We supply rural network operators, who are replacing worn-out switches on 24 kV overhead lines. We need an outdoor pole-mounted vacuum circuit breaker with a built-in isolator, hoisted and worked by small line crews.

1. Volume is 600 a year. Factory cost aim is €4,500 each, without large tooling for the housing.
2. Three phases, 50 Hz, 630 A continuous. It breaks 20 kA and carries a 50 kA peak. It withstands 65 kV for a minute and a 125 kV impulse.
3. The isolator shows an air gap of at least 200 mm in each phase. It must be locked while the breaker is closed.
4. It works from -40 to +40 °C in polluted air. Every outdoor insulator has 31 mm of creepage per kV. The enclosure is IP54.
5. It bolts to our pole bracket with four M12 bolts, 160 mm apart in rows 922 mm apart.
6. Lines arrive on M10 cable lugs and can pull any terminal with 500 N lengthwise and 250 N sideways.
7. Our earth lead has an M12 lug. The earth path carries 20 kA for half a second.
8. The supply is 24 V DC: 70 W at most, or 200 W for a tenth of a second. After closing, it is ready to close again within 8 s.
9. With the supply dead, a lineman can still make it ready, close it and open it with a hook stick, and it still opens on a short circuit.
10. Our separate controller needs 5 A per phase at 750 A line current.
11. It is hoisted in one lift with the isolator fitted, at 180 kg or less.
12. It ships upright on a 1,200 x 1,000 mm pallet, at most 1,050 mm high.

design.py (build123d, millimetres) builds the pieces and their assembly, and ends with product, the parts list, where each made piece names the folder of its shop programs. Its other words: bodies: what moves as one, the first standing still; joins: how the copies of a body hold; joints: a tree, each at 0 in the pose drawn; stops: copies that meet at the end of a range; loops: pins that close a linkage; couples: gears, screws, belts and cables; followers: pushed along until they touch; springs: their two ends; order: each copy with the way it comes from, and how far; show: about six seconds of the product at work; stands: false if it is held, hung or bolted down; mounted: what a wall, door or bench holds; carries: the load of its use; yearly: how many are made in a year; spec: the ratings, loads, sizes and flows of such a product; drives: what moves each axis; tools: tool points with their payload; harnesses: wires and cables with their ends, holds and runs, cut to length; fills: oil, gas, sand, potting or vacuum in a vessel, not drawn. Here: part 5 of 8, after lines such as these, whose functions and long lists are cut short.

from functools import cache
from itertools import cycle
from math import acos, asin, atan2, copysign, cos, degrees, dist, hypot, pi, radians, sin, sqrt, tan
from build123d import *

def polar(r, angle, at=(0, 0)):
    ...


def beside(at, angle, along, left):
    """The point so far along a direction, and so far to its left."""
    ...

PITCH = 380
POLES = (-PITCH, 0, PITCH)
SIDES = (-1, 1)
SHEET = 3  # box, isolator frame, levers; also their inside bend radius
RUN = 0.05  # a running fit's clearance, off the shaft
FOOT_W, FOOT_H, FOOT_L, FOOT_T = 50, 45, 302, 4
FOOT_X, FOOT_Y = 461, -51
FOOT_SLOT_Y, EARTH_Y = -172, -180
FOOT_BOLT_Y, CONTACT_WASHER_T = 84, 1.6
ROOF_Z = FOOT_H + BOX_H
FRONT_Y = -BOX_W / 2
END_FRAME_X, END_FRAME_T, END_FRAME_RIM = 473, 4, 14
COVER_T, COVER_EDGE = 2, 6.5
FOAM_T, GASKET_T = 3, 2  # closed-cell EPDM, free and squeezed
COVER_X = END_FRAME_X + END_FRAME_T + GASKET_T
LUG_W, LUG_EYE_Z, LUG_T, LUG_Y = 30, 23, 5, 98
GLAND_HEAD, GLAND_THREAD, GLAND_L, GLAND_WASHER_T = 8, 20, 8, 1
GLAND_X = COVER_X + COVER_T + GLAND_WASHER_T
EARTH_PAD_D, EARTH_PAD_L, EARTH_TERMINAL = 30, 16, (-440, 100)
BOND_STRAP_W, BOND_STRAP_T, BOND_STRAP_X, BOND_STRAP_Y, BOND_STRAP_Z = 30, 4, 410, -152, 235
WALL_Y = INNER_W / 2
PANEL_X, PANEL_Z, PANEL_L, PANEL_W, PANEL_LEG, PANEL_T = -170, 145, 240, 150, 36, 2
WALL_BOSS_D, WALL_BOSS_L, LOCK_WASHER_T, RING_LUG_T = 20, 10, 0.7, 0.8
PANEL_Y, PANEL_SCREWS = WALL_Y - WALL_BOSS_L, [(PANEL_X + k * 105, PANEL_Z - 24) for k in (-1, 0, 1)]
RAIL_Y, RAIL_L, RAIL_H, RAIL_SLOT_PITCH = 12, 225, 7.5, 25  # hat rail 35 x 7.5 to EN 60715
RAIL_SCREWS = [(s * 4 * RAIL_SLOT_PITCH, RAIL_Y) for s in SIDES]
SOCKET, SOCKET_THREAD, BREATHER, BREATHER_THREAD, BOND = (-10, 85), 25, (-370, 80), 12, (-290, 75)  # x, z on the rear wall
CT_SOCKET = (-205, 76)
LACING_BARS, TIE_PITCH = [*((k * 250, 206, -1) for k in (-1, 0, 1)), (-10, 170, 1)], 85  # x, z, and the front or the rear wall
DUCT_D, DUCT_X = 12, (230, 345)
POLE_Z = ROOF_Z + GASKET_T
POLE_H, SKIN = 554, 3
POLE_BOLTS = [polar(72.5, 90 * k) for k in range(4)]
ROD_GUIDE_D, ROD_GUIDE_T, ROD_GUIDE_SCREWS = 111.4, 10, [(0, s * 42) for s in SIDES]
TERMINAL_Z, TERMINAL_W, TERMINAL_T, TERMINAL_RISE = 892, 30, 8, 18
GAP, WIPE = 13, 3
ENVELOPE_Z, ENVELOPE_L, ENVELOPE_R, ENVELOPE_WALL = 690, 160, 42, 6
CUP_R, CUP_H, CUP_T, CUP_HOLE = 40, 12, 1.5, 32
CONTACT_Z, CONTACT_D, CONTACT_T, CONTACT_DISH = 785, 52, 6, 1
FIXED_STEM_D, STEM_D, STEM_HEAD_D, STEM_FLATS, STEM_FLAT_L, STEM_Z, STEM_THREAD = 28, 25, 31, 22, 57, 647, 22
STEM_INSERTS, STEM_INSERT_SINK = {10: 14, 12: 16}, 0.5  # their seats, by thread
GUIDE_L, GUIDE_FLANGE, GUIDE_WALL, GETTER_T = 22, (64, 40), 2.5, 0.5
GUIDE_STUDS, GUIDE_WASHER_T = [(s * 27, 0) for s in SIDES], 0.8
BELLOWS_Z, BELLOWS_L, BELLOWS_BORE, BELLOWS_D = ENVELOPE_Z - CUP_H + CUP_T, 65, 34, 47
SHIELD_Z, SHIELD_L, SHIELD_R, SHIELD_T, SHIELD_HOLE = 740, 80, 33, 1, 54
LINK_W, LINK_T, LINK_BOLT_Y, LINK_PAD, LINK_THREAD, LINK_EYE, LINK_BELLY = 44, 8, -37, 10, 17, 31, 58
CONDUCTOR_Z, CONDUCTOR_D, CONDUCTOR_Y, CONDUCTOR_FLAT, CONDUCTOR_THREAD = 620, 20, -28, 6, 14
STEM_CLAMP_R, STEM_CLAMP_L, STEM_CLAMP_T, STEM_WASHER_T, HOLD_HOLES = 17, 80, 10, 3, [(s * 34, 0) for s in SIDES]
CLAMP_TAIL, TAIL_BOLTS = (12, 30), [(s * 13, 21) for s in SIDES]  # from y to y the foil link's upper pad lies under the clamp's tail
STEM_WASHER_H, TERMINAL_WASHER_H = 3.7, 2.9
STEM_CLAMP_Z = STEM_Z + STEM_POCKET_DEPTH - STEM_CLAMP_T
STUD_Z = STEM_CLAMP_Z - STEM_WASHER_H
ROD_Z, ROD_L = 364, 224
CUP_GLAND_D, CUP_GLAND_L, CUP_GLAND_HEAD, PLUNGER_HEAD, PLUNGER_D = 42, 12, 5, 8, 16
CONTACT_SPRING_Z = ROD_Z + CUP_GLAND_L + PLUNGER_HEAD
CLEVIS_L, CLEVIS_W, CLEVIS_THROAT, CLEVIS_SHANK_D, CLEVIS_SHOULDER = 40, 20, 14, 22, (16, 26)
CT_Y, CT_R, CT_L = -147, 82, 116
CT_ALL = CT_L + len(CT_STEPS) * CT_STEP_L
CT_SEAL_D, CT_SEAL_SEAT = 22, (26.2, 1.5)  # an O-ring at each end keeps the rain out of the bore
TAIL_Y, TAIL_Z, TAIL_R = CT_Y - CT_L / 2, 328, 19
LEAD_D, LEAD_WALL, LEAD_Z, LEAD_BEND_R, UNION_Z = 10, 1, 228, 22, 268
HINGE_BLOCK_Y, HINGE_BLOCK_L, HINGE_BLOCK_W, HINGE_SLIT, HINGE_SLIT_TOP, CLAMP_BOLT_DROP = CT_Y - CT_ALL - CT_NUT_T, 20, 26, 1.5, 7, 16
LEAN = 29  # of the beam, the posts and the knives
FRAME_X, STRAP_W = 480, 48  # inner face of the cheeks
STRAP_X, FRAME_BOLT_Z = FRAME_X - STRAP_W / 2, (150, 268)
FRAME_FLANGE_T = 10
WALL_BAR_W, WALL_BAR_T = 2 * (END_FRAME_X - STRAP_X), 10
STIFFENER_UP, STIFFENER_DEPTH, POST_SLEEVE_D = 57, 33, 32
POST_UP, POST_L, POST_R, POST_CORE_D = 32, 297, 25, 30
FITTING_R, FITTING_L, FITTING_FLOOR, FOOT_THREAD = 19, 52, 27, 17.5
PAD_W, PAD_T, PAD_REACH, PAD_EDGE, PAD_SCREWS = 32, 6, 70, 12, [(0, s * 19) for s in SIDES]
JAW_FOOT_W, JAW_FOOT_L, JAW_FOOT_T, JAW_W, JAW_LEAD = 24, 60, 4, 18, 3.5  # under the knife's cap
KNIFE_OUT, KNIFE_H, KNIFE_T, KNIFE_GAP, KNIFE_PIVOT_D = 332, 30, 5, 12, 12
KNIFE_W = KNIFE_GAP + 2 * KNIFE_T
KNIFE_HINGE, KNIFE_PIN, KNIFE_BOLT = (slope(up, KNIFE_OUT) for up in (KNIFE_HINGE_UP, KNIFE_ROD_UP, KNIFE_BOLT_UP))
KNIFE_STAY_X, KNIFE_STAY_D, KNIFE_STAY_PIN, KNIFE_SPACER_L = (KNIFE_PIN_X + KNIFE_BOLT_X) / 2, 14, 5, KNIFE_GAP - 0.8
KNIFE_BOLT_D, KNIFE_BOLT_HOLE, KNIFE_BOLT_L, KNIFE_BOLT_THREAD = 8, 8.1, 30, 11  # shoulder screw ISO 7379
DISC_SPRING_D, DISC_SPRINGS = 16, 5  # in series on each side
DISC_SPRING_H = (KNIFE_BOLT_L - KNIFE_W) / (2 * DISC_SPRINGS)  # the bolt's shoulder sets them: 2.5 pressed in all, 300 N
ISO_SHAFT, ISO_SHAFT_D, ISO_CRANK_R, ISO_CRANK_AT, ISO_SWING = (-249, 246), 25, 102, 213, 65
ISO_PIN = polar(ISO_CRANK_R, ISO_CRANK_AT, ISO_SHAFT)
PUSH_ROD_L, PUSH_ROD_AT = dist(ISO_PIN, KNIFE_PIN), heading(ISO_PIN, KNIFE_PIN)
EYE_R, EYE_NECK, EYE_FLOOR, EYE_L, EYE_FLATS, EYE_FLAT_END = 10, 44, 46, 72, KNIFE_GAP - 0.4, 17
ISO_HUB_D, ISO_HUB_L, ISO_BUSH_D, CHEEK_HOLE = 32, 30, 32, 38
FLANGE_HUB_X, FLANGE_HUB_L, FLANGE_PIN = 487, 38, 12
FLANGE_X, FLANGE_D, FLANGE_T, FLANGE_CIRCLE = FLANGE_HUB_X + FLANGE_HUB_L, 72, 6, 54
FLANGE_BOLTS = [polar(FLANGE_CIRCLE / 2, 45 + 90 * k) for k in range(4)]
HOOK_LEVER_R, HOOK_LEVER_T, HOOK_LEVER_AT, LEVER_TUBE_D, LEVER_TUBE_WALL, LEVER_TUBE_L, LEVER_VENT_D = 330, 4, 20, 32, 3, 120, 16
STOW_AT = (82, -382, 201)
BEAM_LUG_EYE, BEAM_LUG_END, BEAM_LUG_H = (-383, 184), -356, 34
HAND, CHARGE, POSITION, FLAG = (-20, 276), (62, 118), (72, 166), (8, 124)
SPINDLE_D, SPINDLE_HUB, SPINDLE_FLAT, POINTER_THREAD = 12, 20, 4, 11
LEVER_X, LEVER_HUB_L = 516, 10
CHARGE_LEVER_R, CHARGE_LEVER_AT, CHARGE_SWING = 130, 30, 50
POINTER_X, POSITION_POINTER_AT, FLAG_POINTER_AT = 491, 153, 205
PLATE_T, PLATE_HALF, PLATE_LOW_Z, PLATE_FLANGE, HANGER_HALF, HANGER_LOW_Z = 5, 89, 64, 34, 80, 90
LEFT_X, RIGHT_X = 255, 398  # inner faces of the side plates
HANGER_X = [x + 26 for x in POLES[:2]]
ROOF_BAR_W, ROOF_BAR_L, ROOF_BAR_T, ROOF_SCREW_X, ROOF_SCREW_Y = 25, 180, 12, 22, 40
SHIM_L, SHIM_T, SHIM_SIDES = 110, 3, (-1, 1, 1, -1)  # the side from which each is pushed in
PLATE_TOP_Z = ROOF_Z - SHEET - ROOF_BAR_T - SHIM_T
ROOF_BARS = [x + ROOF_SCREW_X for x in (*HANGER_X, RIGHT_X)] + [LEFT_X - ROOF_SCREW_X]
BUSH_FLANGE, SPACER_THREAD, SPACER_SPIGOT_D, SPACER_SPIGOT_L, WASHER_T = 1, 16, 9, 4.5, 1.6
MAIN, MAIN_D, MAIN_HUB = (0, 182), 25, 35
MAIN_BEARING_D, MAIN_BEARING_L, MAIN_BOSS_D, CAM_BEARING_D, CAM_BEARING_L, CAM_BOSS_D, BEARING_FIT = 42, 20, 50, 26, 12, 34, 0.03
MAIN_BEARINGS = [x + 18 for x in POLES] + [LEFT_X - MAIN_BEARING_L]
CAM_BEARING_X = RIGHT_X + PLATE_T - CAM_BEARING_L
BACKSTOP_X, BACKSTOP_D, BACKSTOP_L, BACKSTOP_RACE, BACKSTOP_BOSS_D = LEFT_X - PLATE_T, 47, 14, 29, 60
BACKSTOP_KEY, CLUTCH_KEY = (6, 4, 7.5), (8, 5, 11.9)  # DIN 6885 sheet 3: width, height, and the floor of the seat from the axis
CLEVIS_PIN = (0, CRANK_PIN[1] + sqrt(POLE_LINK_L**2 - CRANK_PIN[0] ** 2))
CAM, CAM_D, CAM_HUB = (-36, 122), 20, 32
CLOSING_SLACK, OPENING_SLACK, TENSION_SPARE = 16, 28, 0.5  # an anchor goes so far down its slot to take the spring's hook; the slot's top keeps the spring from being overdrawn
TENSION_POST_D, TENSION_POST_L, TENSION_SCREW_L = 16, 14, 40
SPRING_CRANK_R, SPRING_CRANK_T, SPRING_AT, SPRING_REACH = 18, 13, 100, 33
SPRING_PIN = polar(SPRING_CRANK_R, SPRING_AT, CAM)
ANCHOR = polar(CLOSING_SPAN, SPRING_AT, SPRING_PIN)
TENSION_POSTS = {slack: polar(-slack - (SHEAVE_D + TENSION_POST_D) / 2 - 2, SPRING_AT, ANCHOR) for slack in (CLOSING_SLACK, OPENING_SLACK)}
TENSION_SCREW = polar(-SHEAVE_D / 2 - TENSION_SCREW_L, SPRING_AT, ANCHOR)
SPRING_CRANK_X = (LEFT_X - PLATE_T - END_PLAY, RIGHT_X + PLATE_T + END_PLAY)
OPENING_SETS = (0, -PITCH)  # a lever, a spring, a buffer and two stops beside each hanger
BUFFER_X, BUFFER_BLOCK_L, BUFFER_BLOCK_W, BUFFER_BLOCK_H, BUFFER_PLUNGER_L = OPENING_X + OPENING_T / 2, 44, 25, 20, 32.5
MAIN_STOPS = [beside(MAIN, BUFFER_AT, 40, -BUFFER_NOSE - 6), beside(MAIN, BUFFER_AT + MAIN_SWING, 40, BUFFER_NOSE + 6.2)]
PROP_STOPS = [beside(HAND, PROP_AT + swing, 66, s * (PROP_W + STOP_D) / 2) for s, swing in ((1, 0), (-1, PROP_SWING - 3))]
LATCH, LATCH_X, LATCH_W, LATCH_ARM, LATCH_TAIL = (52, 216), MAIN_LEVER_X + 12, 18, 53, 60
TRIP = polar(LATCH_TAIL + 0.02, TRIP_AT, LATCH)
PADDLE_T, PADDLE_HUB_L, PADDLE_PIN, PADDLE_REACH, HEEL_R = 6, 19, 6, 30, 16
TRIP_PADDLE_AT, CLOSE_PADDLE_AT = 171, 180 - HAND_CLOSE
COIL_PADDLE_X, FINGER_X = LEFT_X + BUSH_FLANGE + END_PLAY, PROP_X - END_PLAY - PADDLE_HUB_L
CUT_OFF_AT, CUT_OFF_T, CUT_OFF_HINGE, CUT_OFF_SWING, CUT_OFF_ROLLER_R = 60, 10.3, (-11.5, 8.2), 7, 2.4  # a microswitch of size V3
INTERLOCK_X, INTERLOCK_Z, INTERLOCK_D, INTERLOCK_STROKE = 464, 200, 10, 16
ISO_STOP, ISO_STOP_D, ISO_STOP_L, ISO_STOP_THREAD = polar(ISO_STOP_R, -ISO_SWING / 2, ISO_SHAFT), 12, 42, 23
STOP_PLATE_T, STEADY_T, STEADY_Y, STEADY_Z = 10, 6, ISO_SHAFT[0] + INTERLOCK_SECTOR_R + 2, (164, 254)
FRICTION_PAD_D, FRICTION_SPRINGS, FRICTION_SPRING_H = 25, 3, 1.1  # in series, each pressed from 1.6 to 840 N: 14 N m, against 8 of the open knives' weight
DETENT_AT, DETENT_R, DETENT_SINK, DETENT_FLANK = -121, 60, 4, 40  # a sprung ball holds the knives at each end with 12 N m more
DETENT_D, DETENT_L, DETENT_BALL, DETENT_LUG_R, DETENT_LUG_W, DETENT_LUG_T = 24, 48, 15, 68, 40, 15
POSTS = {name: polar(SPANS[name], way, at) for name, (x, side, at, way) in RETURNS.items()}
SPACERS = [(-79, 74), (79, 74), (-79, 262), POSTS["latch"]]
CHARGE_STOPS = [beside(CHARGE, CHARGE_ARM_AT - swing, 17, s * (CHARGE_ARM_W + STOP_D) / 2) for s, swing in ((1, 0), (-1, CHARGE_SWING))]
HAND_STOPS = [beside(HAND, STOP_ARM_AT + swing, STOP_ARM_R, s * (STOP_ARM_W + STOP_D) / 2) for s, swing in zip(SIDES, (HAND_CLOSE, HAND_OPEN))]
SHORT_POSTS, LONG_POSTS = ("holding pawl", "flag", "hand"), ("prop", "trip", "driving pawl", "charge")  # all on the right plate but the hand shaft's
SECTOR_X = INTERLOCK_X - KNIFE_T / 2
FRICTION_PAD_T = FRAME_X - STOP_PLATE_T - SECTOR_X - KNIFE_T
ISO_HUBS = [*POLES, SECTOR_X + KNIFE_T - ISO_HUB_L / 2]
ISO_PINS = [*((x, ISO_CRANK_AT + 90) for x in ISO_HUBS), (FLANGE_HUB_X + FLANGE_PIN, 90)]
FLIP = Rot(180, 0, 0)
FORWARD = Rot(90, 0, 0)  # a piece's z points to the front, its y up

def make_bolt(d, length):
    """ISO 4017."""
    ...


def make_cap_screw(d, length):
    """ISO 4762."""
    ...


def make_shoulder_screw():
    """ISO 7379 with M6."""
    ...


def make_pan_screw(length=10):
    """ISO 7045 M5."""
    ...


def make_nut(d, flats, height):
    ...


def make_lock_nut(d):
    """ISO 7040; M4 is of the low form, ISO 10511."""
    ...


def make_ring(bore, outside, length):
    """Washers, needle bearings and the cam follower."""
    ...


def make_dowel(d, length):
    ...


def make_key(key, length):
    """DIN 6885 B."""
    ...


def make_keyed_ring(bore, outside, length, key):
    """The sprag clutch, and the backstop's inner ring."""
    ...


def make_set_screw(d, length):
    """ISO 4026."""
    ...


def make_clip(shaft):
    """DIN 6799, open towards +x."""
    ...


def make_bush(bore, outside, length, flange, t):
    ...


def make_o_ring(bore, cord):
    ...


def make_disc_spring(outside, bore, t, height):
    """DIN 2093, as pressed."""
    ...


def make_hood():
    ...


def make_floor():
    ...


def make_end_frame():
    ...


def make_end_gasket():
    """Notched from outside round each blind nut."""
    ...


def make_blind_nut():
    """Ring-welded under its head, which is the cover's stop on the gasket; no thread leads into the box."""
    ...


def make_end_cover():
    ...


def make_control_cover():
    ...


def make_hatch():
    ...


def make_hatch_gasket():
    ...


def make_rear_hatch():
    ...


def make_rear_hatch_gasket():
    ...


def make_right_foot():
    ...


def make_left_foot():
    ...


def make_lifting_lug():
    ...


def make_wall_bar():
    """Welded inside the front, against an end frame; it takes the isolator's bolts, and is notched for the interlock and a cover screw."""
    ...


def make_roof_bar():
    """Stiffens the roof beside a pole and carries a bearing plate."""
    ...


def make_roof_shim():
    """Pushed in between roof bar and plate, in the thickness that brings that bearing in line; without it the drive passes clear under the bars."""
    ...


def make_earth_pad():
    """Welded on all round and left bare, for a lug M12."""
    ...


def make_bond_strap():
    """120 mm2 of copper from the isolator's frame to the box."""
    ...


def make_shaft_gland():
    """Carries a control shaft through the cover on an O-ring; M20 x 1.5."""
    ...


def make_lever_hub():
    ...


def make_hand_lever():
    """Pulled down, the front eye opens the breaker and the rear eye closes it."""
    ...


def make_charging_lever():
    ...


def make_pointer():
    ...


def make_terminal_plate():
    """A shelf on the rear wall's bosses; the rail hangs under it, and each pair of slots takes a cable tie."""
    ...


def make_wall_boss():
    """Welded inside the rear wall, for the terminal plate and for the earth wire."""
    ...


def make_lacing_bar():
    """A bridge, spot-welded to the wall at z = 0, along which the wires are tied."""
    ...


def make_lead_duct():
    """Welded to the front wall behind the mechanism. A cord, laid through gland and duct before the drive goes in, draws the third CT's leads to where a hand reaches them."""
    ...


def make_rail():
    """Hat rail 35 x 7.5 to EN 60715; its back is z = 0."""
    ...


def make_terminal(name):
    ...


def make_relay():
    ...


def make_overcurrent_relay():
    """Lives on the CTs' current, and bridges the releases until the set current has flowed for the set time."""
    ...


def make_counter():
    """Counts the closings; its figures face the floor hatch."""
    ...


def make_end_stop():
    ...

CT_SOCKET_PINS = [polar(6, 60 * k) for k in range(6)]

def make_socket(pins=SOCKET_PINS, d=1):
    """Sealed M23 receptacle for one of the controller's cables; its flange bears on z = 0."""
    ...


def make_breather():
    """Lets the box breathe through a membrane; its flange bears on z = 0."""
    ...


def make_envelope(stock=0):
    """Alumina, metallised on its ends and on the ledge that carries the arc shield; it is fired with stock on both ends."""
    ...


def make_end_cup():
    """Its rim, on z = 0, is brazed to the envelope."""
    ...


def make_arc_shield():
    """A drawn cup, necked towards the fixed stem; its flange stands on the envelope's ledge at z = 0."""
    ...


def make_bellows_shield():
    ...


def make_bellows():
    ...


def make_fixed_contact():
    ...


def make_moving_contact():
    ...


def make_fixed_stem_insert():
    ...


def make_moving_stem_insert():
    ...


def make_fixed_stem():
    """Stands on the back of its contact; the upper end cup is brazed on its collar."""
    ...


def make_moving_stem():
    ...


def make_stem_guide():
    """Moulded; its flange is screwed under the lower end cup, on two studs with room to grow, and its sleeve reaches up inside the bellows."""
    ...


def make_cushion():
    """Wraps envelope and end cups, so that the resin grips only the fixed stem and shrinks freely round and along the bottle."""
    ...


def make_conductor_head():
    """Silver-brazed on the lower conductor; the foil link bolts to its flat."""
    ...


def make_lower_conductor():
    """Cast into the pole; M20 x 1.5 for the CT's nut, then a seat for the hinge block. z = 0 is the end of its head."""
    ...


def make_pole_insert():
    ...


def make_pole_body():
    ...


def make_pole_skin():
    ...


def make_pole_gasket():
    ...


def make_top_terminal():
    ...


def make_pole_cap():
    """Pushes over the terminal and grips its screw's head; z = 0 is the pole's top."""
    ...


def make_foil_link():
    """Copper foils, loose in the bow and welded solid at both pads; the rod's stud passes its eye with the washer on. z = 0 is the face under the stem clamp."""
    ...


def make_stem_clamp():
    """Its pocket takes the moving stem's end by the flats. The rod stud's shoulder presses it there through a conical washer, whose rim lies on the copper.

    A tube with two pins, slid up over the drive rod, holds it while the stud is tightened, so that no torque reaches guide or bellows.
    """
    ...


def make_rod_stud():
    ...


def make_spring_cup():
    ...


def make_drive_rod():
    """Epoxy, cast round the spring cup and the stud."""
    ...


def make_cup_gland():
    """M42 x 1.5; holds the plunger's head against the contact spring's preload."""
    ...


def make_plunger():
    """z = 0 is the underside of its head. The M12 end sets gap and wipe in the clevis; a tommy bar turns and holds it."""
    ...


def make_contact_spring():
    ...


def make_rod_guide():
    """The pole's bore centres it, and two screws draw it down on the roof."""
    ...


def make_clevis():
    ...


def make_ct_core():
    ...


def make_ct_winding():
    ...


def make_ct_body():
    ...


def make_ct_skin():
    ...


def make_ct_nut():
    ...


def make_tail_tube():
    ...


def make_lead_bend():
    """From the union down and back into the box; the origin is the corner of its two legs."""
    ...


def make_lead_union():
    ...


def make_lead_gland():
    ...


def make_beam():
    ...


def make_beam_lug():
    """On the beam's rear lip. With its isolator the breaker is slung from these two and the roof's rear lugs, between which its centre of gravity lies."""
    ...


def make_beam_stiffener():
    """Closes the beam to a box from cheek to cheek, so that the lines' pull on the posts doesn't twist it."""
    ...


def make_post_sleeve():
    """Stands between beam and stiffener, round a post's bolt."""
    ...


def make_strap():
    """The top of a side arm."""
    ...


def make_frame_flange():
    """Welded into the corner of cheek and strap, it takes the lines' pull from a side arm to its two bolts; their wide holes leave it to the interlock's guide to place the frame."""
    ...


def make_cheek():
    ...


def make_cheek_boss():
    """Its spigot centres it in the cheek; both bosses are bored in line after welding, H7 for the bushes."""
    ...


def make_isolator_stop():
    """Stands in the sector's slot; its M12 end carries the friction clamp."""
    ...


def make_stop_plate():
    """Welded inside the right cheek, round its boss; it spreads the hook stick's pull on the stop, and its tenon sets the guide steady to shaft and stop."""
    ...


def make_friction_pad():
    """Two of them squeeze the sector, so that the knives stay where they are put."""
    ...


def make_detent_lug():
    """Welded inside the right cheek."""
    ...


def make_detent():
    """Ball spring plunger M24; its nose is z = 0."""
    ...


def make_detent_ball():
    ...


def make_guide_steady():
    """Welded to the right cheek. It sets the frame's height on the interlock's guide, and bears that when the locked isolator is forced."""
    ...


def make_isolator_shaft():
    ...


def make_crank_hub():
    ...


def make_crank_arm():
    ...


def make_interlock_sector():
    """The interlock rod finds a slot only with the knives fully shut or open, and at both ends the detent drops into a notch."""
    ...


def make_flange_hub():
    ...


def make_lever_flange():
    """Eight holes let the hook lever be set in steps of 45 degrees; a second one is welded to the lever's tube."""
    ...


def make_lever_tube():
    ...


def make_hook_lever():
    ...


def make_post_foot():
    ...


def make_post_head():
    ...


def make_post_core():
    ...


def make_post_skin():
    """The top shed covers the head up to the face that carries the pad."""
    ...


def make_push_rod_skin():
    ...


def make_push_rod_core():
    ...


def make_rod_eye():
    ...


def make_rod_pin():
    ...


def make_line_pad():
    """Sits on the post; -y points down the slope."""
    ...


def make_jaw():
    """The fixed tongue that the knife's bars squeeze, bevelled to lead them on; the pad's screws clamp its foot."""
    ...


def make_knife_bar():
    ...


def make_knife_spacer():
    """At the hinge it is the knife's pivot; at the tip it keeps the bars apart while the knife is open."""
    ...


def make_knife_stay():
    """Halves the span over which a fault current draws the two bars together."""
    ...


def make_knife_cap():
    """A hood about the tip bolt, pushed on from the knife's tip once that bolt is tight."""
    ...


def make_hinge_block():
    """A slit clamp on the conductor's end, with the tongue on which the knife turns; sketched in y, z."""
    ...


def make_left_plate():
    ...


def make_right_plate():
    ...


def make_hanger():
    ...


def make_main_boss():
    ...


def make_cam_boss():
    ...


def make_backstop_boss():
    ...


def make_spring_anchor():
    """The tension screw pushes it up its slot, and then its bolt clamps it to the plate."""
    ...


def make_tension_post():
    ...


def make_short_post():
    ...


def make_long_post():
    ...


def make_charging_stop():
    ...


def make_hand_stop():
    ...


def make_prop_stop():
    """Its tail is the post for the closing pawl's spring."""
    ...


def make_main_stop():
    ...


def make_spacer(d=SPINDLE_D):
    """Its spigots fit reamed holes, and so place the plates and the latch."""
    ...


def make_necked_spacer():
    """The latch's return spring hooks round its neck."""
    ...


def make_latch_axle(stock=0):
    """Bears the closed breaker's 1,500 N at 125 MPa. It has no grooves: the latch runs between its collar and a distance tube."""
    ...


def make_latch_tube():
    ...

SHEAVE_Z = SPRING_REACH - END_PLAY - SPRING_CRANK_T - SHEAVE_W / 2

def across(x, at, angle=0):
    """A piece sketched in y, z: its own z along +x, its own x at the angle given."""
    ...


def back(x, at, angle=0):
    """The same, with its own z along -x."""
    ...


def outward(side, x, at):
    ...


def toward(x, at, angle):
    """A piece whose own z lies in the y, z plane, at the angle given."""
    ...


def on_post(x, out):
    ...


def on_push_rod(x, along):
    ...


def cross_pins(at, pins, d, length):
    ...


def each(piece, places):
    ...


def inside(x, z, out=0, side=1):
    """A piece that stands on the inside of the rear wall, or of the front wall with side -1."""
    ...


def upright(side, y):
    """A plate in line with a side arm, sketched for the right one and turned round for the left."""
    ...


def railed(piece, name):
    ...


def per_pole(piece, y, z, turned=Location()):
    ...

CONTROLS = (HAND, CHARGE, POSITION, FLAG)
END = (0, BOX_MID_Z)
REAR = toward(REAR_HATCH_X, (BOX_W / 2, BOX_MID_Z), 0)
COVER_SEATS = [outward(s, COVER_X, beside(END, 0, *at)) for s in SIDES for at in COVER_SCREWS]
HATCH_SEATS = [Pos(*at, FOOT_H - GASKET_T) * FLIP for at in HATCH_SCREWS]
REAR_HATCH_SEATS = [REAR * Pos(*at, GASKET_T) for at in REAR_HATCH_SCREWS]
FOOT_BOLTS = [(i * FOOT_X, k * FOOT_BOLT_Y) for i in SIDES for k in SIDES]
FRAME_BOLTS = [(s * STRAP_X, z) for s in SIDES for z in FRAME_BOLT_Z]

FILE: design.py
BASE_BOLTS = [(x + u, v) for x in POLES for u, v in POLE_BOLTS]
ROOF_SCREWS = [(x, s * ROOF_SCREW_Y) for x in ROOF_BARS for s in SIDES]
WALL_SCREWS = [*((at, PANEL_T) for at in PANEL_SCREWS), (BOND, LOCK_WASHER_T + RING_LUG_T)]  # with what each grips: the plate, or the earth wire's lug
KNIFE_BOLTS = [(x, at) for x in POLES for at in (KNIFE_HINGE, KNIFE_BOLT)]
DISC_STACK = [Pos(0, 0, (k + k % 2) * DISC_SPRING_H) * Rot(180 * k, 0, 0) for k in range(DISC_SPRINGS)]
GUIDE_SEATS = [Pos(x + u, v, ENVELOPE_Z - CUP_H) * FLIP for x in POLES for u, v in GUIDE_STUDS]
TAIL_SEATS = [Pos(x + u, v, STEM_CLAMP_Z + STEM_CLAMP_T) for x in POLES for u, v in TAIL_BOLTS]
PAD_SEATS = [seat * Pos(0, 0, -STEM_CLAMP_T - LINK_T) * FLIP for seat in TAIL_SEATS]
CLAMP_BOLT = (HINGE_BLOCK_Y - HINGE_BLOCK_L / 2, CONDUCTOR_Z - CLAMP_BOLT_DROP)
GUIDE_SCREWS = [(x + u, v) for x in POLES for u, v in ROD_GUIDE_SCREWS]
EARTH_PADS = [Pos(BOND_STRAP_X, FRONT_Y, BOND_STRAP_Z) * FORWARD, back(FRAME_X, (BOND_STRAP_Y, BOND_STRAP_Z)), inside(*EARTH_TERMINAL, -SHEET) * FLIP]
EARTH_SEATS = [pad * Pos(0, 0, EARTH_PAD_L + grip) for pad, grip in zip(EARTH_PADS, (BOND_STRAP_T, BOND_STRAP_T, 2.5))]  # on the strap, or on the terminal's washer
FRICTION_STACK = [(across if k % 2 else back)(SECTOR_X - FRICTION_PAD_T - (k + k % 2) * FRICTION_SPRING_H, ISO_STOP) for k in range(FRICTION_SPRINGS)]
DETENT = toward(INTERLOCK_X, ISO_SHAFT, DETENT_AT)
BUFFERS = [BUFFER_X + x for x in OPENING_SETS]
LEFT_OUT, RIGHT_OUT = LEFT_X - PLATE_T, RIGHT_X + PLATE_T
PADDLES = [across(COIL_PADDLE_X, HAND, CLOSE_PADDLE_AT), across(COIL_PADDLE_X, TRIP, TRIP_PADDLE_AT), across(FINGER_X, TRIP, TRIP_PADDLE_AT), across(FINGER_X, HAND)]
ANCHOR_SEATS = [(-1, LEFT_OUT, CLOSING_SLACK), (1, RIGHT_OUT, CLOSING_SLACK), *((1, x + PLATE_T, OPENING_SLACK) for x in HANGER_X[::-1])]  # side, face and slot
SPACER_SEATS = [*(back(LEFT_OUT - SHEET * (at not in SPACERS[:-1]), at) for at in (*SPACERS, LATCH)), *(across(RIGHT_OUT, at) for at in (*SPACERS, LATCH))]
CRANK_PINS = [back(SPRING_CRANK_X[0] - SPRING_CRANK_T, SPRING_PIN), across(SPRING_CRANK_X[1] + SPRING_CRANK_T, SPRING_PIN)]
SHEAVES = [pin * Pos(0, 0, SHEAVE_Z) for pin in CRANK_PINS]
CUT_OFF_X = [RIGHT_OUT + k * CUT_OFF_T for k in range(2)]  # one for the motor, and one for the closing coil
ON_HUB = Pos(0, 0, PADDLE_HUB_L - PADDLE_T)

if __name__ == "__main__":
    pole_cap, knife_cap = make_pole_cap(), make_knife_cap()
    assembly = Compound(children=[
        Pos(0, 0, FOOT_H) * make_hood(),  # Hood-1
        Pos(0, 0, FOOT_H) * make_floor(),  # Floor-1
        *each(make_end_frame(), [outward(s, END_FRAME_X, END) for s in SIDES]),  # End frame
        *each(make_wall_bar(), [upright(s, WALL_BAR_T / 2 - WALL_Y) for s in SIDES]),  # Wall bar
        *each(make_roof_bar(), [Pos(x, 0, PLATE_TOP_Z + SHIM_T) for x in ROOF_BARS]),  # Roof bar
        *each(make_lifting_lug(), [Pos(i * PITCH / 2, k * LUG_Y + LUG_T / 2, ROOF_Z) * FORWARD for i in SIDES for k in SIDES]),  # Lifting lug
        Pos(-FOOT_X, 0, 0) * make_left_foot(),  # Left foot-1
        Pos(FOOT_X, 0, 0) * make_right_foot(),  # Right foot-1
        *each(make_bolt(10, 20), [Pos(*at, FOOT_H + SHEET) for at in FOOT_BOLTS]),  # Foot bolt
        *each(make_ring(10.2, 22, CONTACT_WASHER_T), [Pos(*at, FOOT_H - FOOT_T) * FLIP for at in FOOT_BOLTS]),  # Foot washer
        *each(make_nut(10, 16, 8.4), [Pos(*at, FOOT_H - FOOT_T - CONTACT_WASHER_T) * FLIP for at in FOOT_BOLTS]),  # Foot nut
        Pos(FOOT_X, EARTH_Y, FOOT_T) * make_dowel(12, 20),  # Earth stud-1
        Pos(FOOT_X, EARTH_Y, FOOT_T) * make_ring(13, 24, 2.5),  # Earth washer-1
        Pos(FOOT_X, EARTH_Y, FOOT_T + 2.5) * make_nut(12, 18, 10.8),  # Earth nut-1
        *each(make_earth_pad(), EARTH_PADS),  # Earth pad
        EARTH_PADS[-1] * Pos(0, 0, EARTH_PAD_L) * make_ring(13, 24, 2.5),  # Earth washer-2
        Pos(0, 0, BOND_STRAP_Z) * make_bond_strap(),  # Bond strap-1
        *each(make_ring(13, 29, STEM_WASHER_T), EARTH_SEATS),  # Earth spring washer
        *each(make_bolt(12, 20), [seat * Pos(0, 0, STEM_WASHER_T) for seat in EARTH_SEATS]),  # Earth bolt
        *each(make_blind_nut(), [place * FLIP for place in COVER_SEATS + HATCH_SEATS + REAR_HATCH_SEATS]),  # Blind nut
        *each(make_end_gasket(), [outward(s, COVER_X - GASKET_T, END) for s in SIDES]),  # End gasket
        outward(-1, COVER_X, END) * make_end_cover(),  # End cover-1
        outward(1, COVER_X, END) * make_control_cover(),  # Control cover-1
        *each(make_pan_screw(8), [place * Pos(0, 0, COVER_T) for place in COVER_SEATS]),  # Cover screw
        Pos(0, 0, FOOT_H - GASKET_T) * make_hatch_gasket(),  # Hatch gasket-1
        Pos(0, 0, FOOT_H - GASKET_T - COVER_T) * make_hatch(),  # Hatch-1
        *each(make_pan_screw(8), [place * Pos(0, 0, COVER_T) for place in HATCH_SEATS]),  # Hatch screw
        REAR * make_rear_hatch_gasket(),  # Rear hatch gasket-1
        REAR * Pos(0, 0, GASKET_T) * make_rear_hatch(),  # Rear hatch-1
        *each(make_pan_screw(8), [place * Pos(0, 0, COVER_T) for place in REAR_HATCH_SEATS]),  # Rear hatch screw
        *each(make_ring(GLAND_THREAD, 24, GLAND_WASHER_T), [across(COVER_X + COVER_T, at) for at in CONTROLS]),  # Shaft gland washer
        *each(make_shaft_gland(), [across(GLAND_X, at) for at in CONTROLS]),  # Shaft gland
        *each(make_nut(GLAND_THREAD, 24, 3.5), [back(COVER_X, at) for at in CONTROLS]),  # Shaft gland nut
        *each(make_o_ring(SPINDLE_D, 2), [across(GLAND_X + GLAND_HEAD / 2, at) for at in CONTROLS]),  # Shaft seal
        *each(make_lever_hub(), [across(LEVER_X - LEVER_HUB_L, at) for at in (HAND, CHARGE)]),  # Lever hub
        across(LEVER_X, HAND) * make_hand_lever(),  # Hand lever-1
        across(LEVER_X, CHARGE, CHARGE_LEVER_AT) * make_charging_lever(),  # Charging lever-1
        *each(make_pointer(), [across(POINTER_X, POSITION, POSITION_POINTER_AT), across(POINTER_X, FLAG, FLAG_POINTER_AT)]),  # Pointer
        *each(make_pan_screw(), [across(POINTER_X + COVER_T, at) for at in (POSITION, FLAG)]),  # Pointer screw

        *each(make_lacing_bar(), [inside(x, z, side=side) for x, z, side in LACING_BARS]),  # Lacing bar
        across(DUCT_X[0], (DUCT_D / 2 - WALL_Y, LEAD_Z)) * make_lead_duct(),  # Lead duct-1
        *each(make_wall_boss(), [inside(*at) for at, _ in WALL_SCREWS]),  # Wall boss
        inside(*BOND, WALL_BOSS_L) * make_ring(6.4, 11, LOCK_WASHER_T),  # Earth lock washer-1
        *each(make_ring(6.4, 12, 1.6), [inside(*at, WALL_BOSS_L + grip) for at, grip in WALL_SCREWS]),  # Wall washer
        *each(make_bolt(6, 10), [inside(*at, WALL_BOSS_L + grip + 1.6) for at, grip in WALL_SCREWS]),  # Wall screw
        Pos(PANEL_X, 0, PANEL_Z) * make_terminal_plate(),  # Terminal plate-1
        Pos(PANEL_X, RAIL_Y, PANEL_Z) * FLIP * make_rail(),  # Terminal rail-1
        *each(make_pan_screw(), [Pos(PANEL_X + x, y, PANEL_Z - 1) * FLIP for x, y in RAIL_SCREWS]),  # Rail screw
        *each(make_nut(5, 8, 4.7), [Pos(PANEL_X + x, y, PANEL_Z + PANEL_T) for x, y in RAIL_SCREWS]),  # Rail nut
        *railed(make_end_stop(), "End stop"),  # End stop
        *railed(make_overcurrent_relay(), "Overcurrent relay"),  # Overcurrent relay
        *railed(make_terminal("CT terminal"), "CT terminal"),  # CT terminal
        *railed(make_terminal("Earth terminal"), "Earth terminal"),  # Earth terminal
        *railed(make_terminal("Control terminal"), "Control terminal"),  # Control terminal
        *railed(make_relay(), "Anti-pumping relay"),  # Anti-pumping relay
        *railed(make_counter(), "Operation counter"),  # Operation counter
        inside(*SOCKET, -SHEET) * FLIP * make_socket(),  # Control socket-1
        inside(*SOCKET) * make_nut(SOCKET_THREAD, 30, 3.5),  # Control socket nut-1
        inside(*CT_SOCKET, -SHEET) * FLIP * make_socket(CT_SOCKET_PINS, 2),  # CT socket-1
        inside(*CT_SOCKET) * make_nut(SOCKET_THREAD, 30, 3.5),  # CT socket nut-1
        inside(*BREATHER, -SHEET) * FLIP * make_breather(),  # Breather-1
        inside(*BREATHER) * make_nut(BREATHER_THREAD, 15, 3),  # Breather nut-1

        *per_pole(make_envelope(), 0, ENVELOPE_Z),  # Envelope
        *per_pole(make_end_cup(), 0, ENVELOPE_Z, FLIP),  # End cup
        *per_pole(make_end_cup(), 0, ENVELOPE_Z + ENVELOPE_L),  # End cup
        *per_pole(make_arc_shield(), 0, SHIELD_Z),  # Arc shield
        *per_pole(make_ring(50, 62, GETTER_T), 0, ENVELOPE_Z + ENVELOPE_L + CUP_H - CUP_T, FLIP),  # Getter
        *per_pole(make_fixed_stem(), 0, CONTACT_Z + CONTACT_T),  # Fixed stem
        *per_pole(make_fixed_stem_insert(), 0, TERMINAL_Z - STEM_INSERT_SINK, FLIP),  # Fixed stem insert
        *per_pole(make_fixed_contact(), 0, CONTACT_Z + CONTACT_T, FLIP),  # Fixed contact
        *per_pole(make_moving_contact(), 0, CONTACT_Z - GAP - CONTACT_T),  # Moving contact
        *per_pole(make_moving_stem(), 0, STEM_Z),  # Moving stem
        *per_pole(make_moving_stem_insert(), 0, STEM_Z + STEM_INSERT_SINK),  # Moving stem insert
        *per_pole(make_bellows(), 0, BELLOWS_Z),  # Bellows
        *per_pole(make_bellows_shield(), 0, BELLOWS_Z + BELLOWS_L),  # Bellows shield
        *per_pole(make_stem_guide(), 0, ENVELOPE_Z - CUP_H),  # Stem guide
        *each(make_dowel(4, 10), GUIDE_SEATS),  # Guide stud
        *each(make_ring(4.3, 9, GUIDE_WASHER_T), [seat * Pos(0, 0, GUIDE_WALL) for seat in GUIDE_SEATS]),  # Guide washer
        *each(make_lock_nut(4), [seat * Pos(0, 0, GUIDE_WALL + GUIDE_WASHER_T) for seat in GUIDE_SEATS]),  # Guide nut
        *per_pole(make_cushion(), 0, ENVELOPE_Z),  # Cushion
        *per_pole(make_lower_conductor(), CONDUCTOR_Y, CONDUCTOR_Z, FORWARD),  # Lower conductor
        *per_pole(make_conductor_head(), CONDUCTOR_Y, CONDUCTOR_Z, FORWARD),  # Conductor head
        *each(make_pole_insert(), [Pos(*at, ROOF_Z) for at in BASE_BOLTS]),  # Pole insert
        *per_pole(make_pole_body(), 0, POLE_Z),  # Pole body
        *per_pole(make_pole_skin(), 0, POLE_Z),  # Pole skin
        *per_pole(make_pole_gasket(), 0, ROOF_Z),  # Pole gasket
        *each(make_ring(10.5, 20, 2), [Pos(*at, ROOF_Z - SHEET) * FLIP for at in BASE_BOLTS]),  # Pole washer
        *each(make_cap_screw(10, 25), [Pos(*at, ROOF_Z - SHEET - 2) * FLIP for at in BASE_BOLTS]),  # Pole bolt
        *per_pole(make_top_terminal(), 0, TERMINAL_Z),  # Top terminal
        *per_pole(make_disc_spring(23, 10.5, 2.5, TERMINAL_WASHER_H), 0, TERMINAL_Z + TERMINAL_T),  # Terminal washer
        *per_pole(make_cap_screw(10, 30), 0, TERMINAL_Z + TERMINAL_T + TERMINAL_WASHER_H),  # Terminal screw
        Pos(POLES[0], 0, POLE_Z + POLE_H) * pole_cap,  # Red pole cap-1
        Pos(POLES[1], 0, POLE_Z + POLE_H) * pole_cap,  # Green pole cap-1
        Pos(POLES[2], 0, POLE_Z + POLE_H) * pole_cap,  # Yellow pole cap-1
        *per_pole(make_foil_link(), 0, STEM_CLAMP_Z),  # Foil link
        *per_pole(make_ring(8.4, 18, 2), LINK_BOLT_Y, CONDUCTOR_Z - CONDUCTOR_FLAT - LINK_T, FLIP),  # Foil link washer
        *per_pole(make_cap_screw(8, 25), LINK_BOLT_Y, CONDUCTOR_Z - CONDUCTOR_FLAT - LINK_T - 2, FLIP),  # Foil link screw
        *per_pole(make_stem_clamp(), 0, STEM_CLAMP_Z),  # Stem clamp
        *each(make_ring(8.4, 18, 2), TAIL_SEATS),  # Tail bolt washer
        *each(make_bolt(8, 35), [seat * Pos(0, 0, 2) for seat in TAIL_SEATS]),  # Tail bolt
        *each(make_ring(8.4, 18, 2), PAD_SEATS),  # Tail nut washer
        *each(make_nut(8, 13, 6.8), [seat * Pos(0, 0, 2) for seat in PAD_SEATS]),  # Tail nut
        *per_pole(make_disc_spring(29, 13, STEM_WASHER_T, STEM_WASHER_H), 0, STEM_CLAMP_Z, FLIP),  # Stem washer
        *per_pole(make_rod_stud(), 0, STUD_Z),  # Rod stud
        *per_pole(make_drive_rod(), 0, ROD_Z),  # Drive rod
        *per_pole(make_spring_cup(), 0, ROD_Z),  # Spring cup
        *per_pole(make_cup_gland(), 0, ROD_Z),  # Cup gland
        *per_pole(make_contact_spring(), 0, CONTACT_SPRING_Z),  # Contact spring
        *per_pole(make_plunger(), 0, ROD_Z + CUP_GLAND_L),  # Plunger
        *per_pole(make_rod_guide(), 0, ROOF_Z),  # Rod guide
        *each(make_bolt(6, 12), [Pos(*at, ROOF_Z - SHEET) * FLIP for at in GUIDE_SCREWS]),  # Guide screw
        *per_pole(make_bush(PLUNGER_D, 22, 16, 28, 3), 0, ROOF_Z + ROD_GUIDE_T),  # Plunger bush
        *per_pole(make_nut(12, 18, 6), 0, CLEVIS_PIN[1] + CLEVIS_L),  # Clevis nut
        *per_pole(make_clevis(), *CLEVIS_PIN),  # Clevis

        *per_pole(make_ct_core(), TAIL_Y, CONDUCTOR_Z, FORWARD),  # CT core
        *per_pole(make_ct_winding(), TAIL_Y, CONDUCTOR_Z, FORWARD),  # CT winding
        *per_pole(make_ct_body(), CT_Y, CONDUCTOR_Z, FORWARD),  # CT body
        *per_pole(make_ct_skin(), CT_Y, CONDUCTOR_Z, FORWARD),  # CT skin
        *each(make_o_ring(CT_SEAL_D, 2), [Pos(x, CT_Y - (CT_ALL + s * (CT_ALL - CT_SEAL_SEAT[1])) / 2, CONDUCTOR_Z) * FORWARD for x in POLES for s in SIDES]),  # CT seal
        *per_pole(make_ct_nut(), CT_Y - CT_ALL, CONDUCTOR_Z, FORWARD),  # CT nut
        *per_pole(make_tail_tube(), TAIL_Y, UNION_Z + 1),  # Tail tube
        *per_pole(make_lead_union(), TAIL_Y, UNION_Z),  # Lead union
        *per_pole(make_lead_bend(), TAIL_Y, LEAD_Z),  # Lead bend
        *per_pole(make_lead_gland(), FRONT_Y, LEAD_Z, FORWARD),  # Lead gland
        *per_pole(make_nut(16, 19, 3), FRONT_Y + SHEET, LEAD_Z, FORWARD * FLIP),  # Lead gland nut

        across(0, ISO_SHAFT) * make_beam(),  # Beam-1
        *each(make_beam_lug(), [across((s * PITCH - LUG_T) / 2, BEAM_LUG_EYE) for s in SIDES]),  # Beam lug
        *each(make_post_sleeve(), [on_post(x, -SHEET) * FLIP for x in POLES]),  # Post sleeve
        across(0, ISO_SHAFT) * make_beam_stiffener(),  # Beam stiffener-1
        *each(make_strap(), [across(s * STRAP_X, ISO_SHAFT) for s in SIDES]),  # Strap
        *each(make_frame_flange(), [upright(s, FRONT_Y - FRAME_FLANGE_T / 2) for s in SIDES]),  # Frame flange
        *each(make_cheek(), [across(x, ISO_SHAFT) for x in (-FRAME_X - SHEET, FRAME_X)]),  # Cheek
        *each(make_cheek_boss(), [outward(s, FRAME_X, ISO_SHAFT) * FLIP for s in SIDES]),  # Cheek boss
        across(FRAME_X - STOP_PLATE_T, ISO_SHAFT) * make_stop_plate(),  # Stop plate-1
        Pos(0, STEADY_Y + STEADY_T, 0) * FORWARD * make_guide_steady(),  # Guide steady-1
        back(FRAME_X, ISO_STOP) * make_isolator_stop(),  # Isolator stop-1
        *each(make_friction_pad(), [across(SECTOR_X + KNIFE_T, ISO_STOP), back(SECTOR_X, ISO_STOP)]),  # Friction pad
        *each(make_disc_spring(25, 12.2, 0.9, FRICTION_SPRING_H), FRICTION_STACK),  # Friction spring
        back(SECTOR_X - FRICTION_PAD_T - FRICTION_SPRINGS * FRICTION_SPRING_H, ISO_STOP) * make_lock_nut(12),  # Friction nut-1

        DETENT * Pos(0, 0, DETENT_LUG_R) * make_detent_lug(),  # Detent lug-1
        DETENT * Pos(0, 0, DETENT_R + 1) * make_detent(),  # Detent-1
        DETENT * Pos(0, 0, DETENT_R - DETENT_SINK + DETENT_BALL / 2) * make_detent_ball(),  # Detent ball-1
        *each(make_bush(ISO_SHAFT_D, 32, 20, 39, 3.5), [outward(s, FRAME_X + SHEET, ISO_SHAFT) for s in SIDES]),  # Isolator bush
        *each(make_ring(10.2, 22, CONTACT_WASHER_T), [Pos(x, FRONT_Y - FRAME_FLANGE_T, z) * FORWARD for x, z in FRAME_BOLTS]),  # Frame washer
        *each(make_bolt(10, 25), [Pos(x, FRONT_Y - FRAME_FLANGE_T - CONTACT_WASHER_T, z) * FORWARD for x, z in FRAME_BOLTS]),  # Frame bolt
        across(-FLANGE_HUB_X, ISO_SHAFT) * make_isolator_shaft(),  # Isolator shaft-1
        *each(make_crank_hub(), [across(x, ISO_SHAFT, ISO_CRANK_AT) for x in POLES]),  # Crank hub
        across(ISO_HUBS[-1], ISO_SHAFT, ISO_CRANK_AT) * make_crank_hub(),  # Sector hub-1
        *each(make_crank_arm(), [across(x + off, ISO_SHAFT, ISO_CRANK_AT) for x in POLES for off in (-KNIFE_W / 2, KNIFE_GAP / 2)]),  # Crank arm
        across(SECTOR_X, ISO_SHAFT) * make_interlock_sector(),  # Interlock sector-1
        across(FLANGE_HUB_X, ISO_SHAFT) * make_flange_hub(),  # Flange hub-1
        across(FLANGE_X, ISO_SHAFT) * make_lever_flange(),  # Lever flange-1
        *cross_pins(ISO_SHAFT, ISO_PINS, 8, ISO_HUB_D),  # Isolator cross pin
        *each(make_bolt(6, 20), [across(FLANGE_X + FLANGE_T, beside(ISO_SHAFT, 0, *at)) for at in FLANGE_BOLTS]),  # Flange bolt
        *each(make_nut(6, 10, 5.2), [back(FLANGE_X, beside(ISO_SHAFT, 0, *at)) for at in FLANGE_BOLTS]),  # Flange nut
        Pos(*STOW_AT) * make_hook_lever(),  # Hook lever-1
        Pos(*STOW_AT) * Pos(0, 0, HOOK_LEVER_T) * make_lever_tube(),  # Lever tube-1
        Pos(*STOW_AT) * Pos(0, 0, HOOK_LEVER_T + LEVER_TUBE_L) * Rot(0, 0, HOOK_LEVER_AT) * make_lever_flange(),  # Tube flange-1
        *each(make_post_foot(), [on_post(x, 0) for x in POLES]),  # Post foot
        *each(make_post_core(), [on_post(x, FITTING_FLOOR) for x in POLES]),  # Post core
        *each(make_post_head(), [on_post(x, POST_L) * FLIP for x in POLES]),  # Post head
        *each(make_post_skin(), [on_post(x, 0) for x in POLES]),  # Post skin
        *each(make_ring(13, 24, 2.5), [on_post(x, -STIFFENER_DEPTH) * FLIP for x in POLES]),  # Post washer
        *each(make_bolt(12, 50), [on_post(x, -STIFFENER_DEPTH - 2.5) * FLIP for x in POLES]),  # Post bolt
        *each(make_line_pad(), [on_post(x, POST_L) for x in POLES]),  # Line pad
        *each(make_jaw(), [on_post(x, POST_L + PAD_T) for x in POLES]),  # Jaw
        *each(make_ring(8.4, 18, 2), [on_post(x, POST_L + PAD_T + JAW_FOOT_T) * Pos(*at) for x in POLES for at in PAD_SCREWS]),  # Pad washer
        *each(make_bolt(8, 25), [on_post(x, POST_L + PAD_T + JAW_FOOT_T + 2) * Pos(*at) for x in POLES for at in PAD_SCREWS]),  # Pad screw
        *each(make_hinge_block(), [across(x, (HINGE_BLOCK_Y, CONDUCTOR_Z)) for x in POLES]),  # Hinge block
        *each(make_ring(8.4, 18, 2), [Pos(x, 0, 0) * outward(s, HINGE_BLOCK_W / 2, CLAMP_BOLT) for x in POLES for s in SIDES]),  # Clamp washer
        *each(make_bolt(8, 40), [across(x + HINGE_BLOCK_W / 2 + 2, CLAMP_BOLT) for x in POLES]),  # Clamp bolt
        *each(make_nut(8, 13, 6.8), [back(x - HINGE_BLOCK_W / 2 - 2, CLAMP_BOLT) for x in POLES]),  # Clamp nut
        *each(make_knife_bar(), [facing(x + s * KNIFE_GAP / 2, KNIFE_HINGE, LEAN) for x in POLES for s, facing in zip(SIDES, (back, across))]),  # Knife bar
        *each(make_knife_spacer(), [across(x - KNIFE_GAP / 2, at) for x, at in KNIFE_BOLTS]),  # Knife spacer
        *each(make_knife_stay(), [across(x, polar(KNIFE_STAY_X, LEAN, KNIFE_HINGE)) for x in POLES]),  # Knife stay
        *each(make_disc_spring(DISC_SPRING_D, 8.2, 0.6, DISC_SPRING_H), [Pos(x, 0, 0) * outward(s, KNIFE_W / 2, at) * up for x, at in KNIFE_BOLTS for s in SIDES for up in DISC_STACK]),  # Disc spring
        *each(make_shoulder_screw(), [across(x + KNIFE_BOLT_L / 2, at) for x, at in KNIFE_BOLTS]),  # Knife bolt
        *each(make_ring(6.4, 12, WASHER_T), [back(x - KNIFE_BOLT_L / 2, at) for x, at in KNIFE_BOLTS]),  # Knife washer
        *each(make_lock_nut(6), [back(x - KNIFE_BOLT_L / 2 - WASHER_T, at) for x, at in KNIFE_BOLTS]),  # Knife nut
        across(POLES[0], KNIFE_BOLT, LEAN) * knife_cap,  # Red knife cap-1
        across(POLES[1], KNIFE_BOLT, LEAN) * knife_cap,  # Green knife cap-1
        across(POLES[2], KNIFE_BOLT, LEAN) * knife_cap,  # Yellow knife cap-1
        *each(make_push_rod_core(), [on_push_rod(x, EYE_FLOOR) for x in POLES]),  # Push rod core
        *each(make_rod_eye(), [place for x in POLES for place in (on_push_rod(x, 0), on_push_rod(x, PUSH_ROD_L) * FLIP)]),  # Rod eye
        *each(make_push_rod_skin(), [on_push_rod(x, 0) for x in POLES]),  # Push rod skin
        *each(make_rod_pin(), [back(x + KNIFE_W / 2, at) for x in POLES for at in (ISO_PIN, KNIFE_PIN)]),  # Rod pin
        *each(make_clip(8), [back(x - KNIFE_W / 2 - 0.2, at) for x in POLES for at in (ISO_PIN, KNIFE_PIN)]),  # Rod pin clip

        across(LEFT_X, MAIN) * make_left_plate(),  # Left plate-1
        across(RIGHT_X, MAIN) * make_right_plate(),  # Right plate-1
        *each(make_hanger(), [across(x, MAIN) for x in HANGER_X]),  # Hanger
        *each(make_roof_shim(), [Pos(x, 0, PLATE_TOP_Z) * Rot(0, 0, 90 - 90 * s) for x, s in zip(ROOF_BARS, SHIM_SIDES)]),  # Roof shim
        *each(make_ring(8.4, 16, WASHER_T), [Pos(*at, PLATE_TOP_Z - PLATE_T) * FLIP for at in ROOF_SCREWS]),  # Roof washer
        *each(make_bolt(8, 20), [Pos(*at, PLATE_TOP_Z - PLATE_T - WASHER_T) * FLIP for at in ROOF_SCREWS]),  # Roof screw
        *each(make_main_boss(), [across(x, MAIN) for x in MAIN_BEARINGS]),  # Main boss
        *each(make_ring(MAIN_D, MAIN_BEARING_D, MAIN_BEARING_L), [across(x, MAIN) for x in MAIN_BEARINGS]),  # Main bearing
        across(CAM_BEARING_X, CAM) * make_cam_boss(),  # Cam boss-1
        across(CAM_BEARING_X, CAM) * make_ring(CAM_D, CAM_BEARING_D, CAM_BEARING_L),  # Cam bearing-1
        across(BACKSTOP_X, CAM) * make_backstop_boss(),  # Backstop boss-1
        across(BACKSTOP_X, CAM) * make_ring(BACKSTOP_RACE + RUN, BACKSTOP_D, BACKSTOP_L),  # Backstop bearing-1
        across(BACKSTOP_X, CAM, 90) * make_keyed_ring(CAM_D, BACKSTOP_RACE, BACKSTOP_L, BACKSTOP_KEY),  # Backstop bearing inner ring-1
        across(BACKSTOP_X, CAM, 90) * make_key(BACKSTOP_KEY, BACKSTOP_L),  # Backstop key-1
        *each(make_spring_anchor(), [outward(s, s * x, ANCHOR) for s, x, _ in ANCHOR_SEATS]),  # Spring anchor
        *each(make_ring(10.5, 20, 2), [outward(-s, PLATE_T - s * x, ANCHOR) for s, x, _ in ANCHOR_SEATS]),  # Anchor washer
        *each(make_bolt(10, 20), [outward(-s, PLATE_T + 2 - s * x, ANCHOR) for s, x, _ in ANCHOR_SEATS]),  # Anchor bolt
        *each(make_tension_post(), [(across if s > 0 else back)(x, TENSION_POSTS[slack], SPRING_AT) for s, x, slack in ANCHOR_SEATS]),  # Tension post
        *each(make_set_screw(8, TENSION_SCREW_L), [toward(x + s * TENSION_POST_L / 2, TENSION_SCREW, SPRING_AT + 180) for s, x, _ in ANCHOR_SEATS]),  # Tension screw
        *each(make_bush(SPINDLE_D, 14, 7, 20, BUSH_FLANGE), [across(LEFT_X, at) for at in (HAND, TRIP, CHARGE, POSITION)]),  # Spindle bush
        *each(make_bush(SPINDLE_D, 14, 7, 20, BUSH_FLANGE), [back(RIGHT_X, at) for at in (HAND, TRIP, CHARGE, POSITION, FLAG)]),  # Spindle bush
        *each(make_spacer(), [across(LEFT_X, at) for at in SPACERS[:-1]]),  # Spacer
        across(LEFT_X, SPACERS[-1]) * make_necked_spacer(),  # Necked spacer-1
        across(LEFT_X, LATCH) * make_latch_axle(),  # Latch axle-1
        back(RIGHT_X, LATCH) * make_latch_tube(),  # Latch tube-1
        *each(make_ring(6.4, 18, WASHER_T), SPACER_SEATS),  # Spacer washer
        *each(make_cap_screw(6, 16), [seat * Pos(0, 0, WASHER_T) for seat in SPACER_SEATS]),  # Spacer screw
        *each(make_short_post(), [*(back(RIGHT_X, POSTS[name]) for name in SHORT_POSTS[:-1]), across(LEFT_X, POSTS["hand"])]),  # Short post
        *each(make_long_post(), [back(RIGHT_X, POSTS[name]) for name in LONG_POSTS]),  # Long post
        *each(make_charging_stop(), [back(RIGHT_X, at) for at in CHARGE_STOPS]),  # Charging stop
        *each(make_hand_stop(), [across(RIGHT_OUT, at) for at in HAND_STOPS]),  # Hand stop
        *each(make_prop_stop(), [back(RIGHT_X, at) for at in PROP_STOPS]),  # Prop stop
        *each(make_main_stop(), [across(x + PLATE_T, at) for x in HANGER_X[::-1] for at in MAIN_STOPS]),  # Main stop
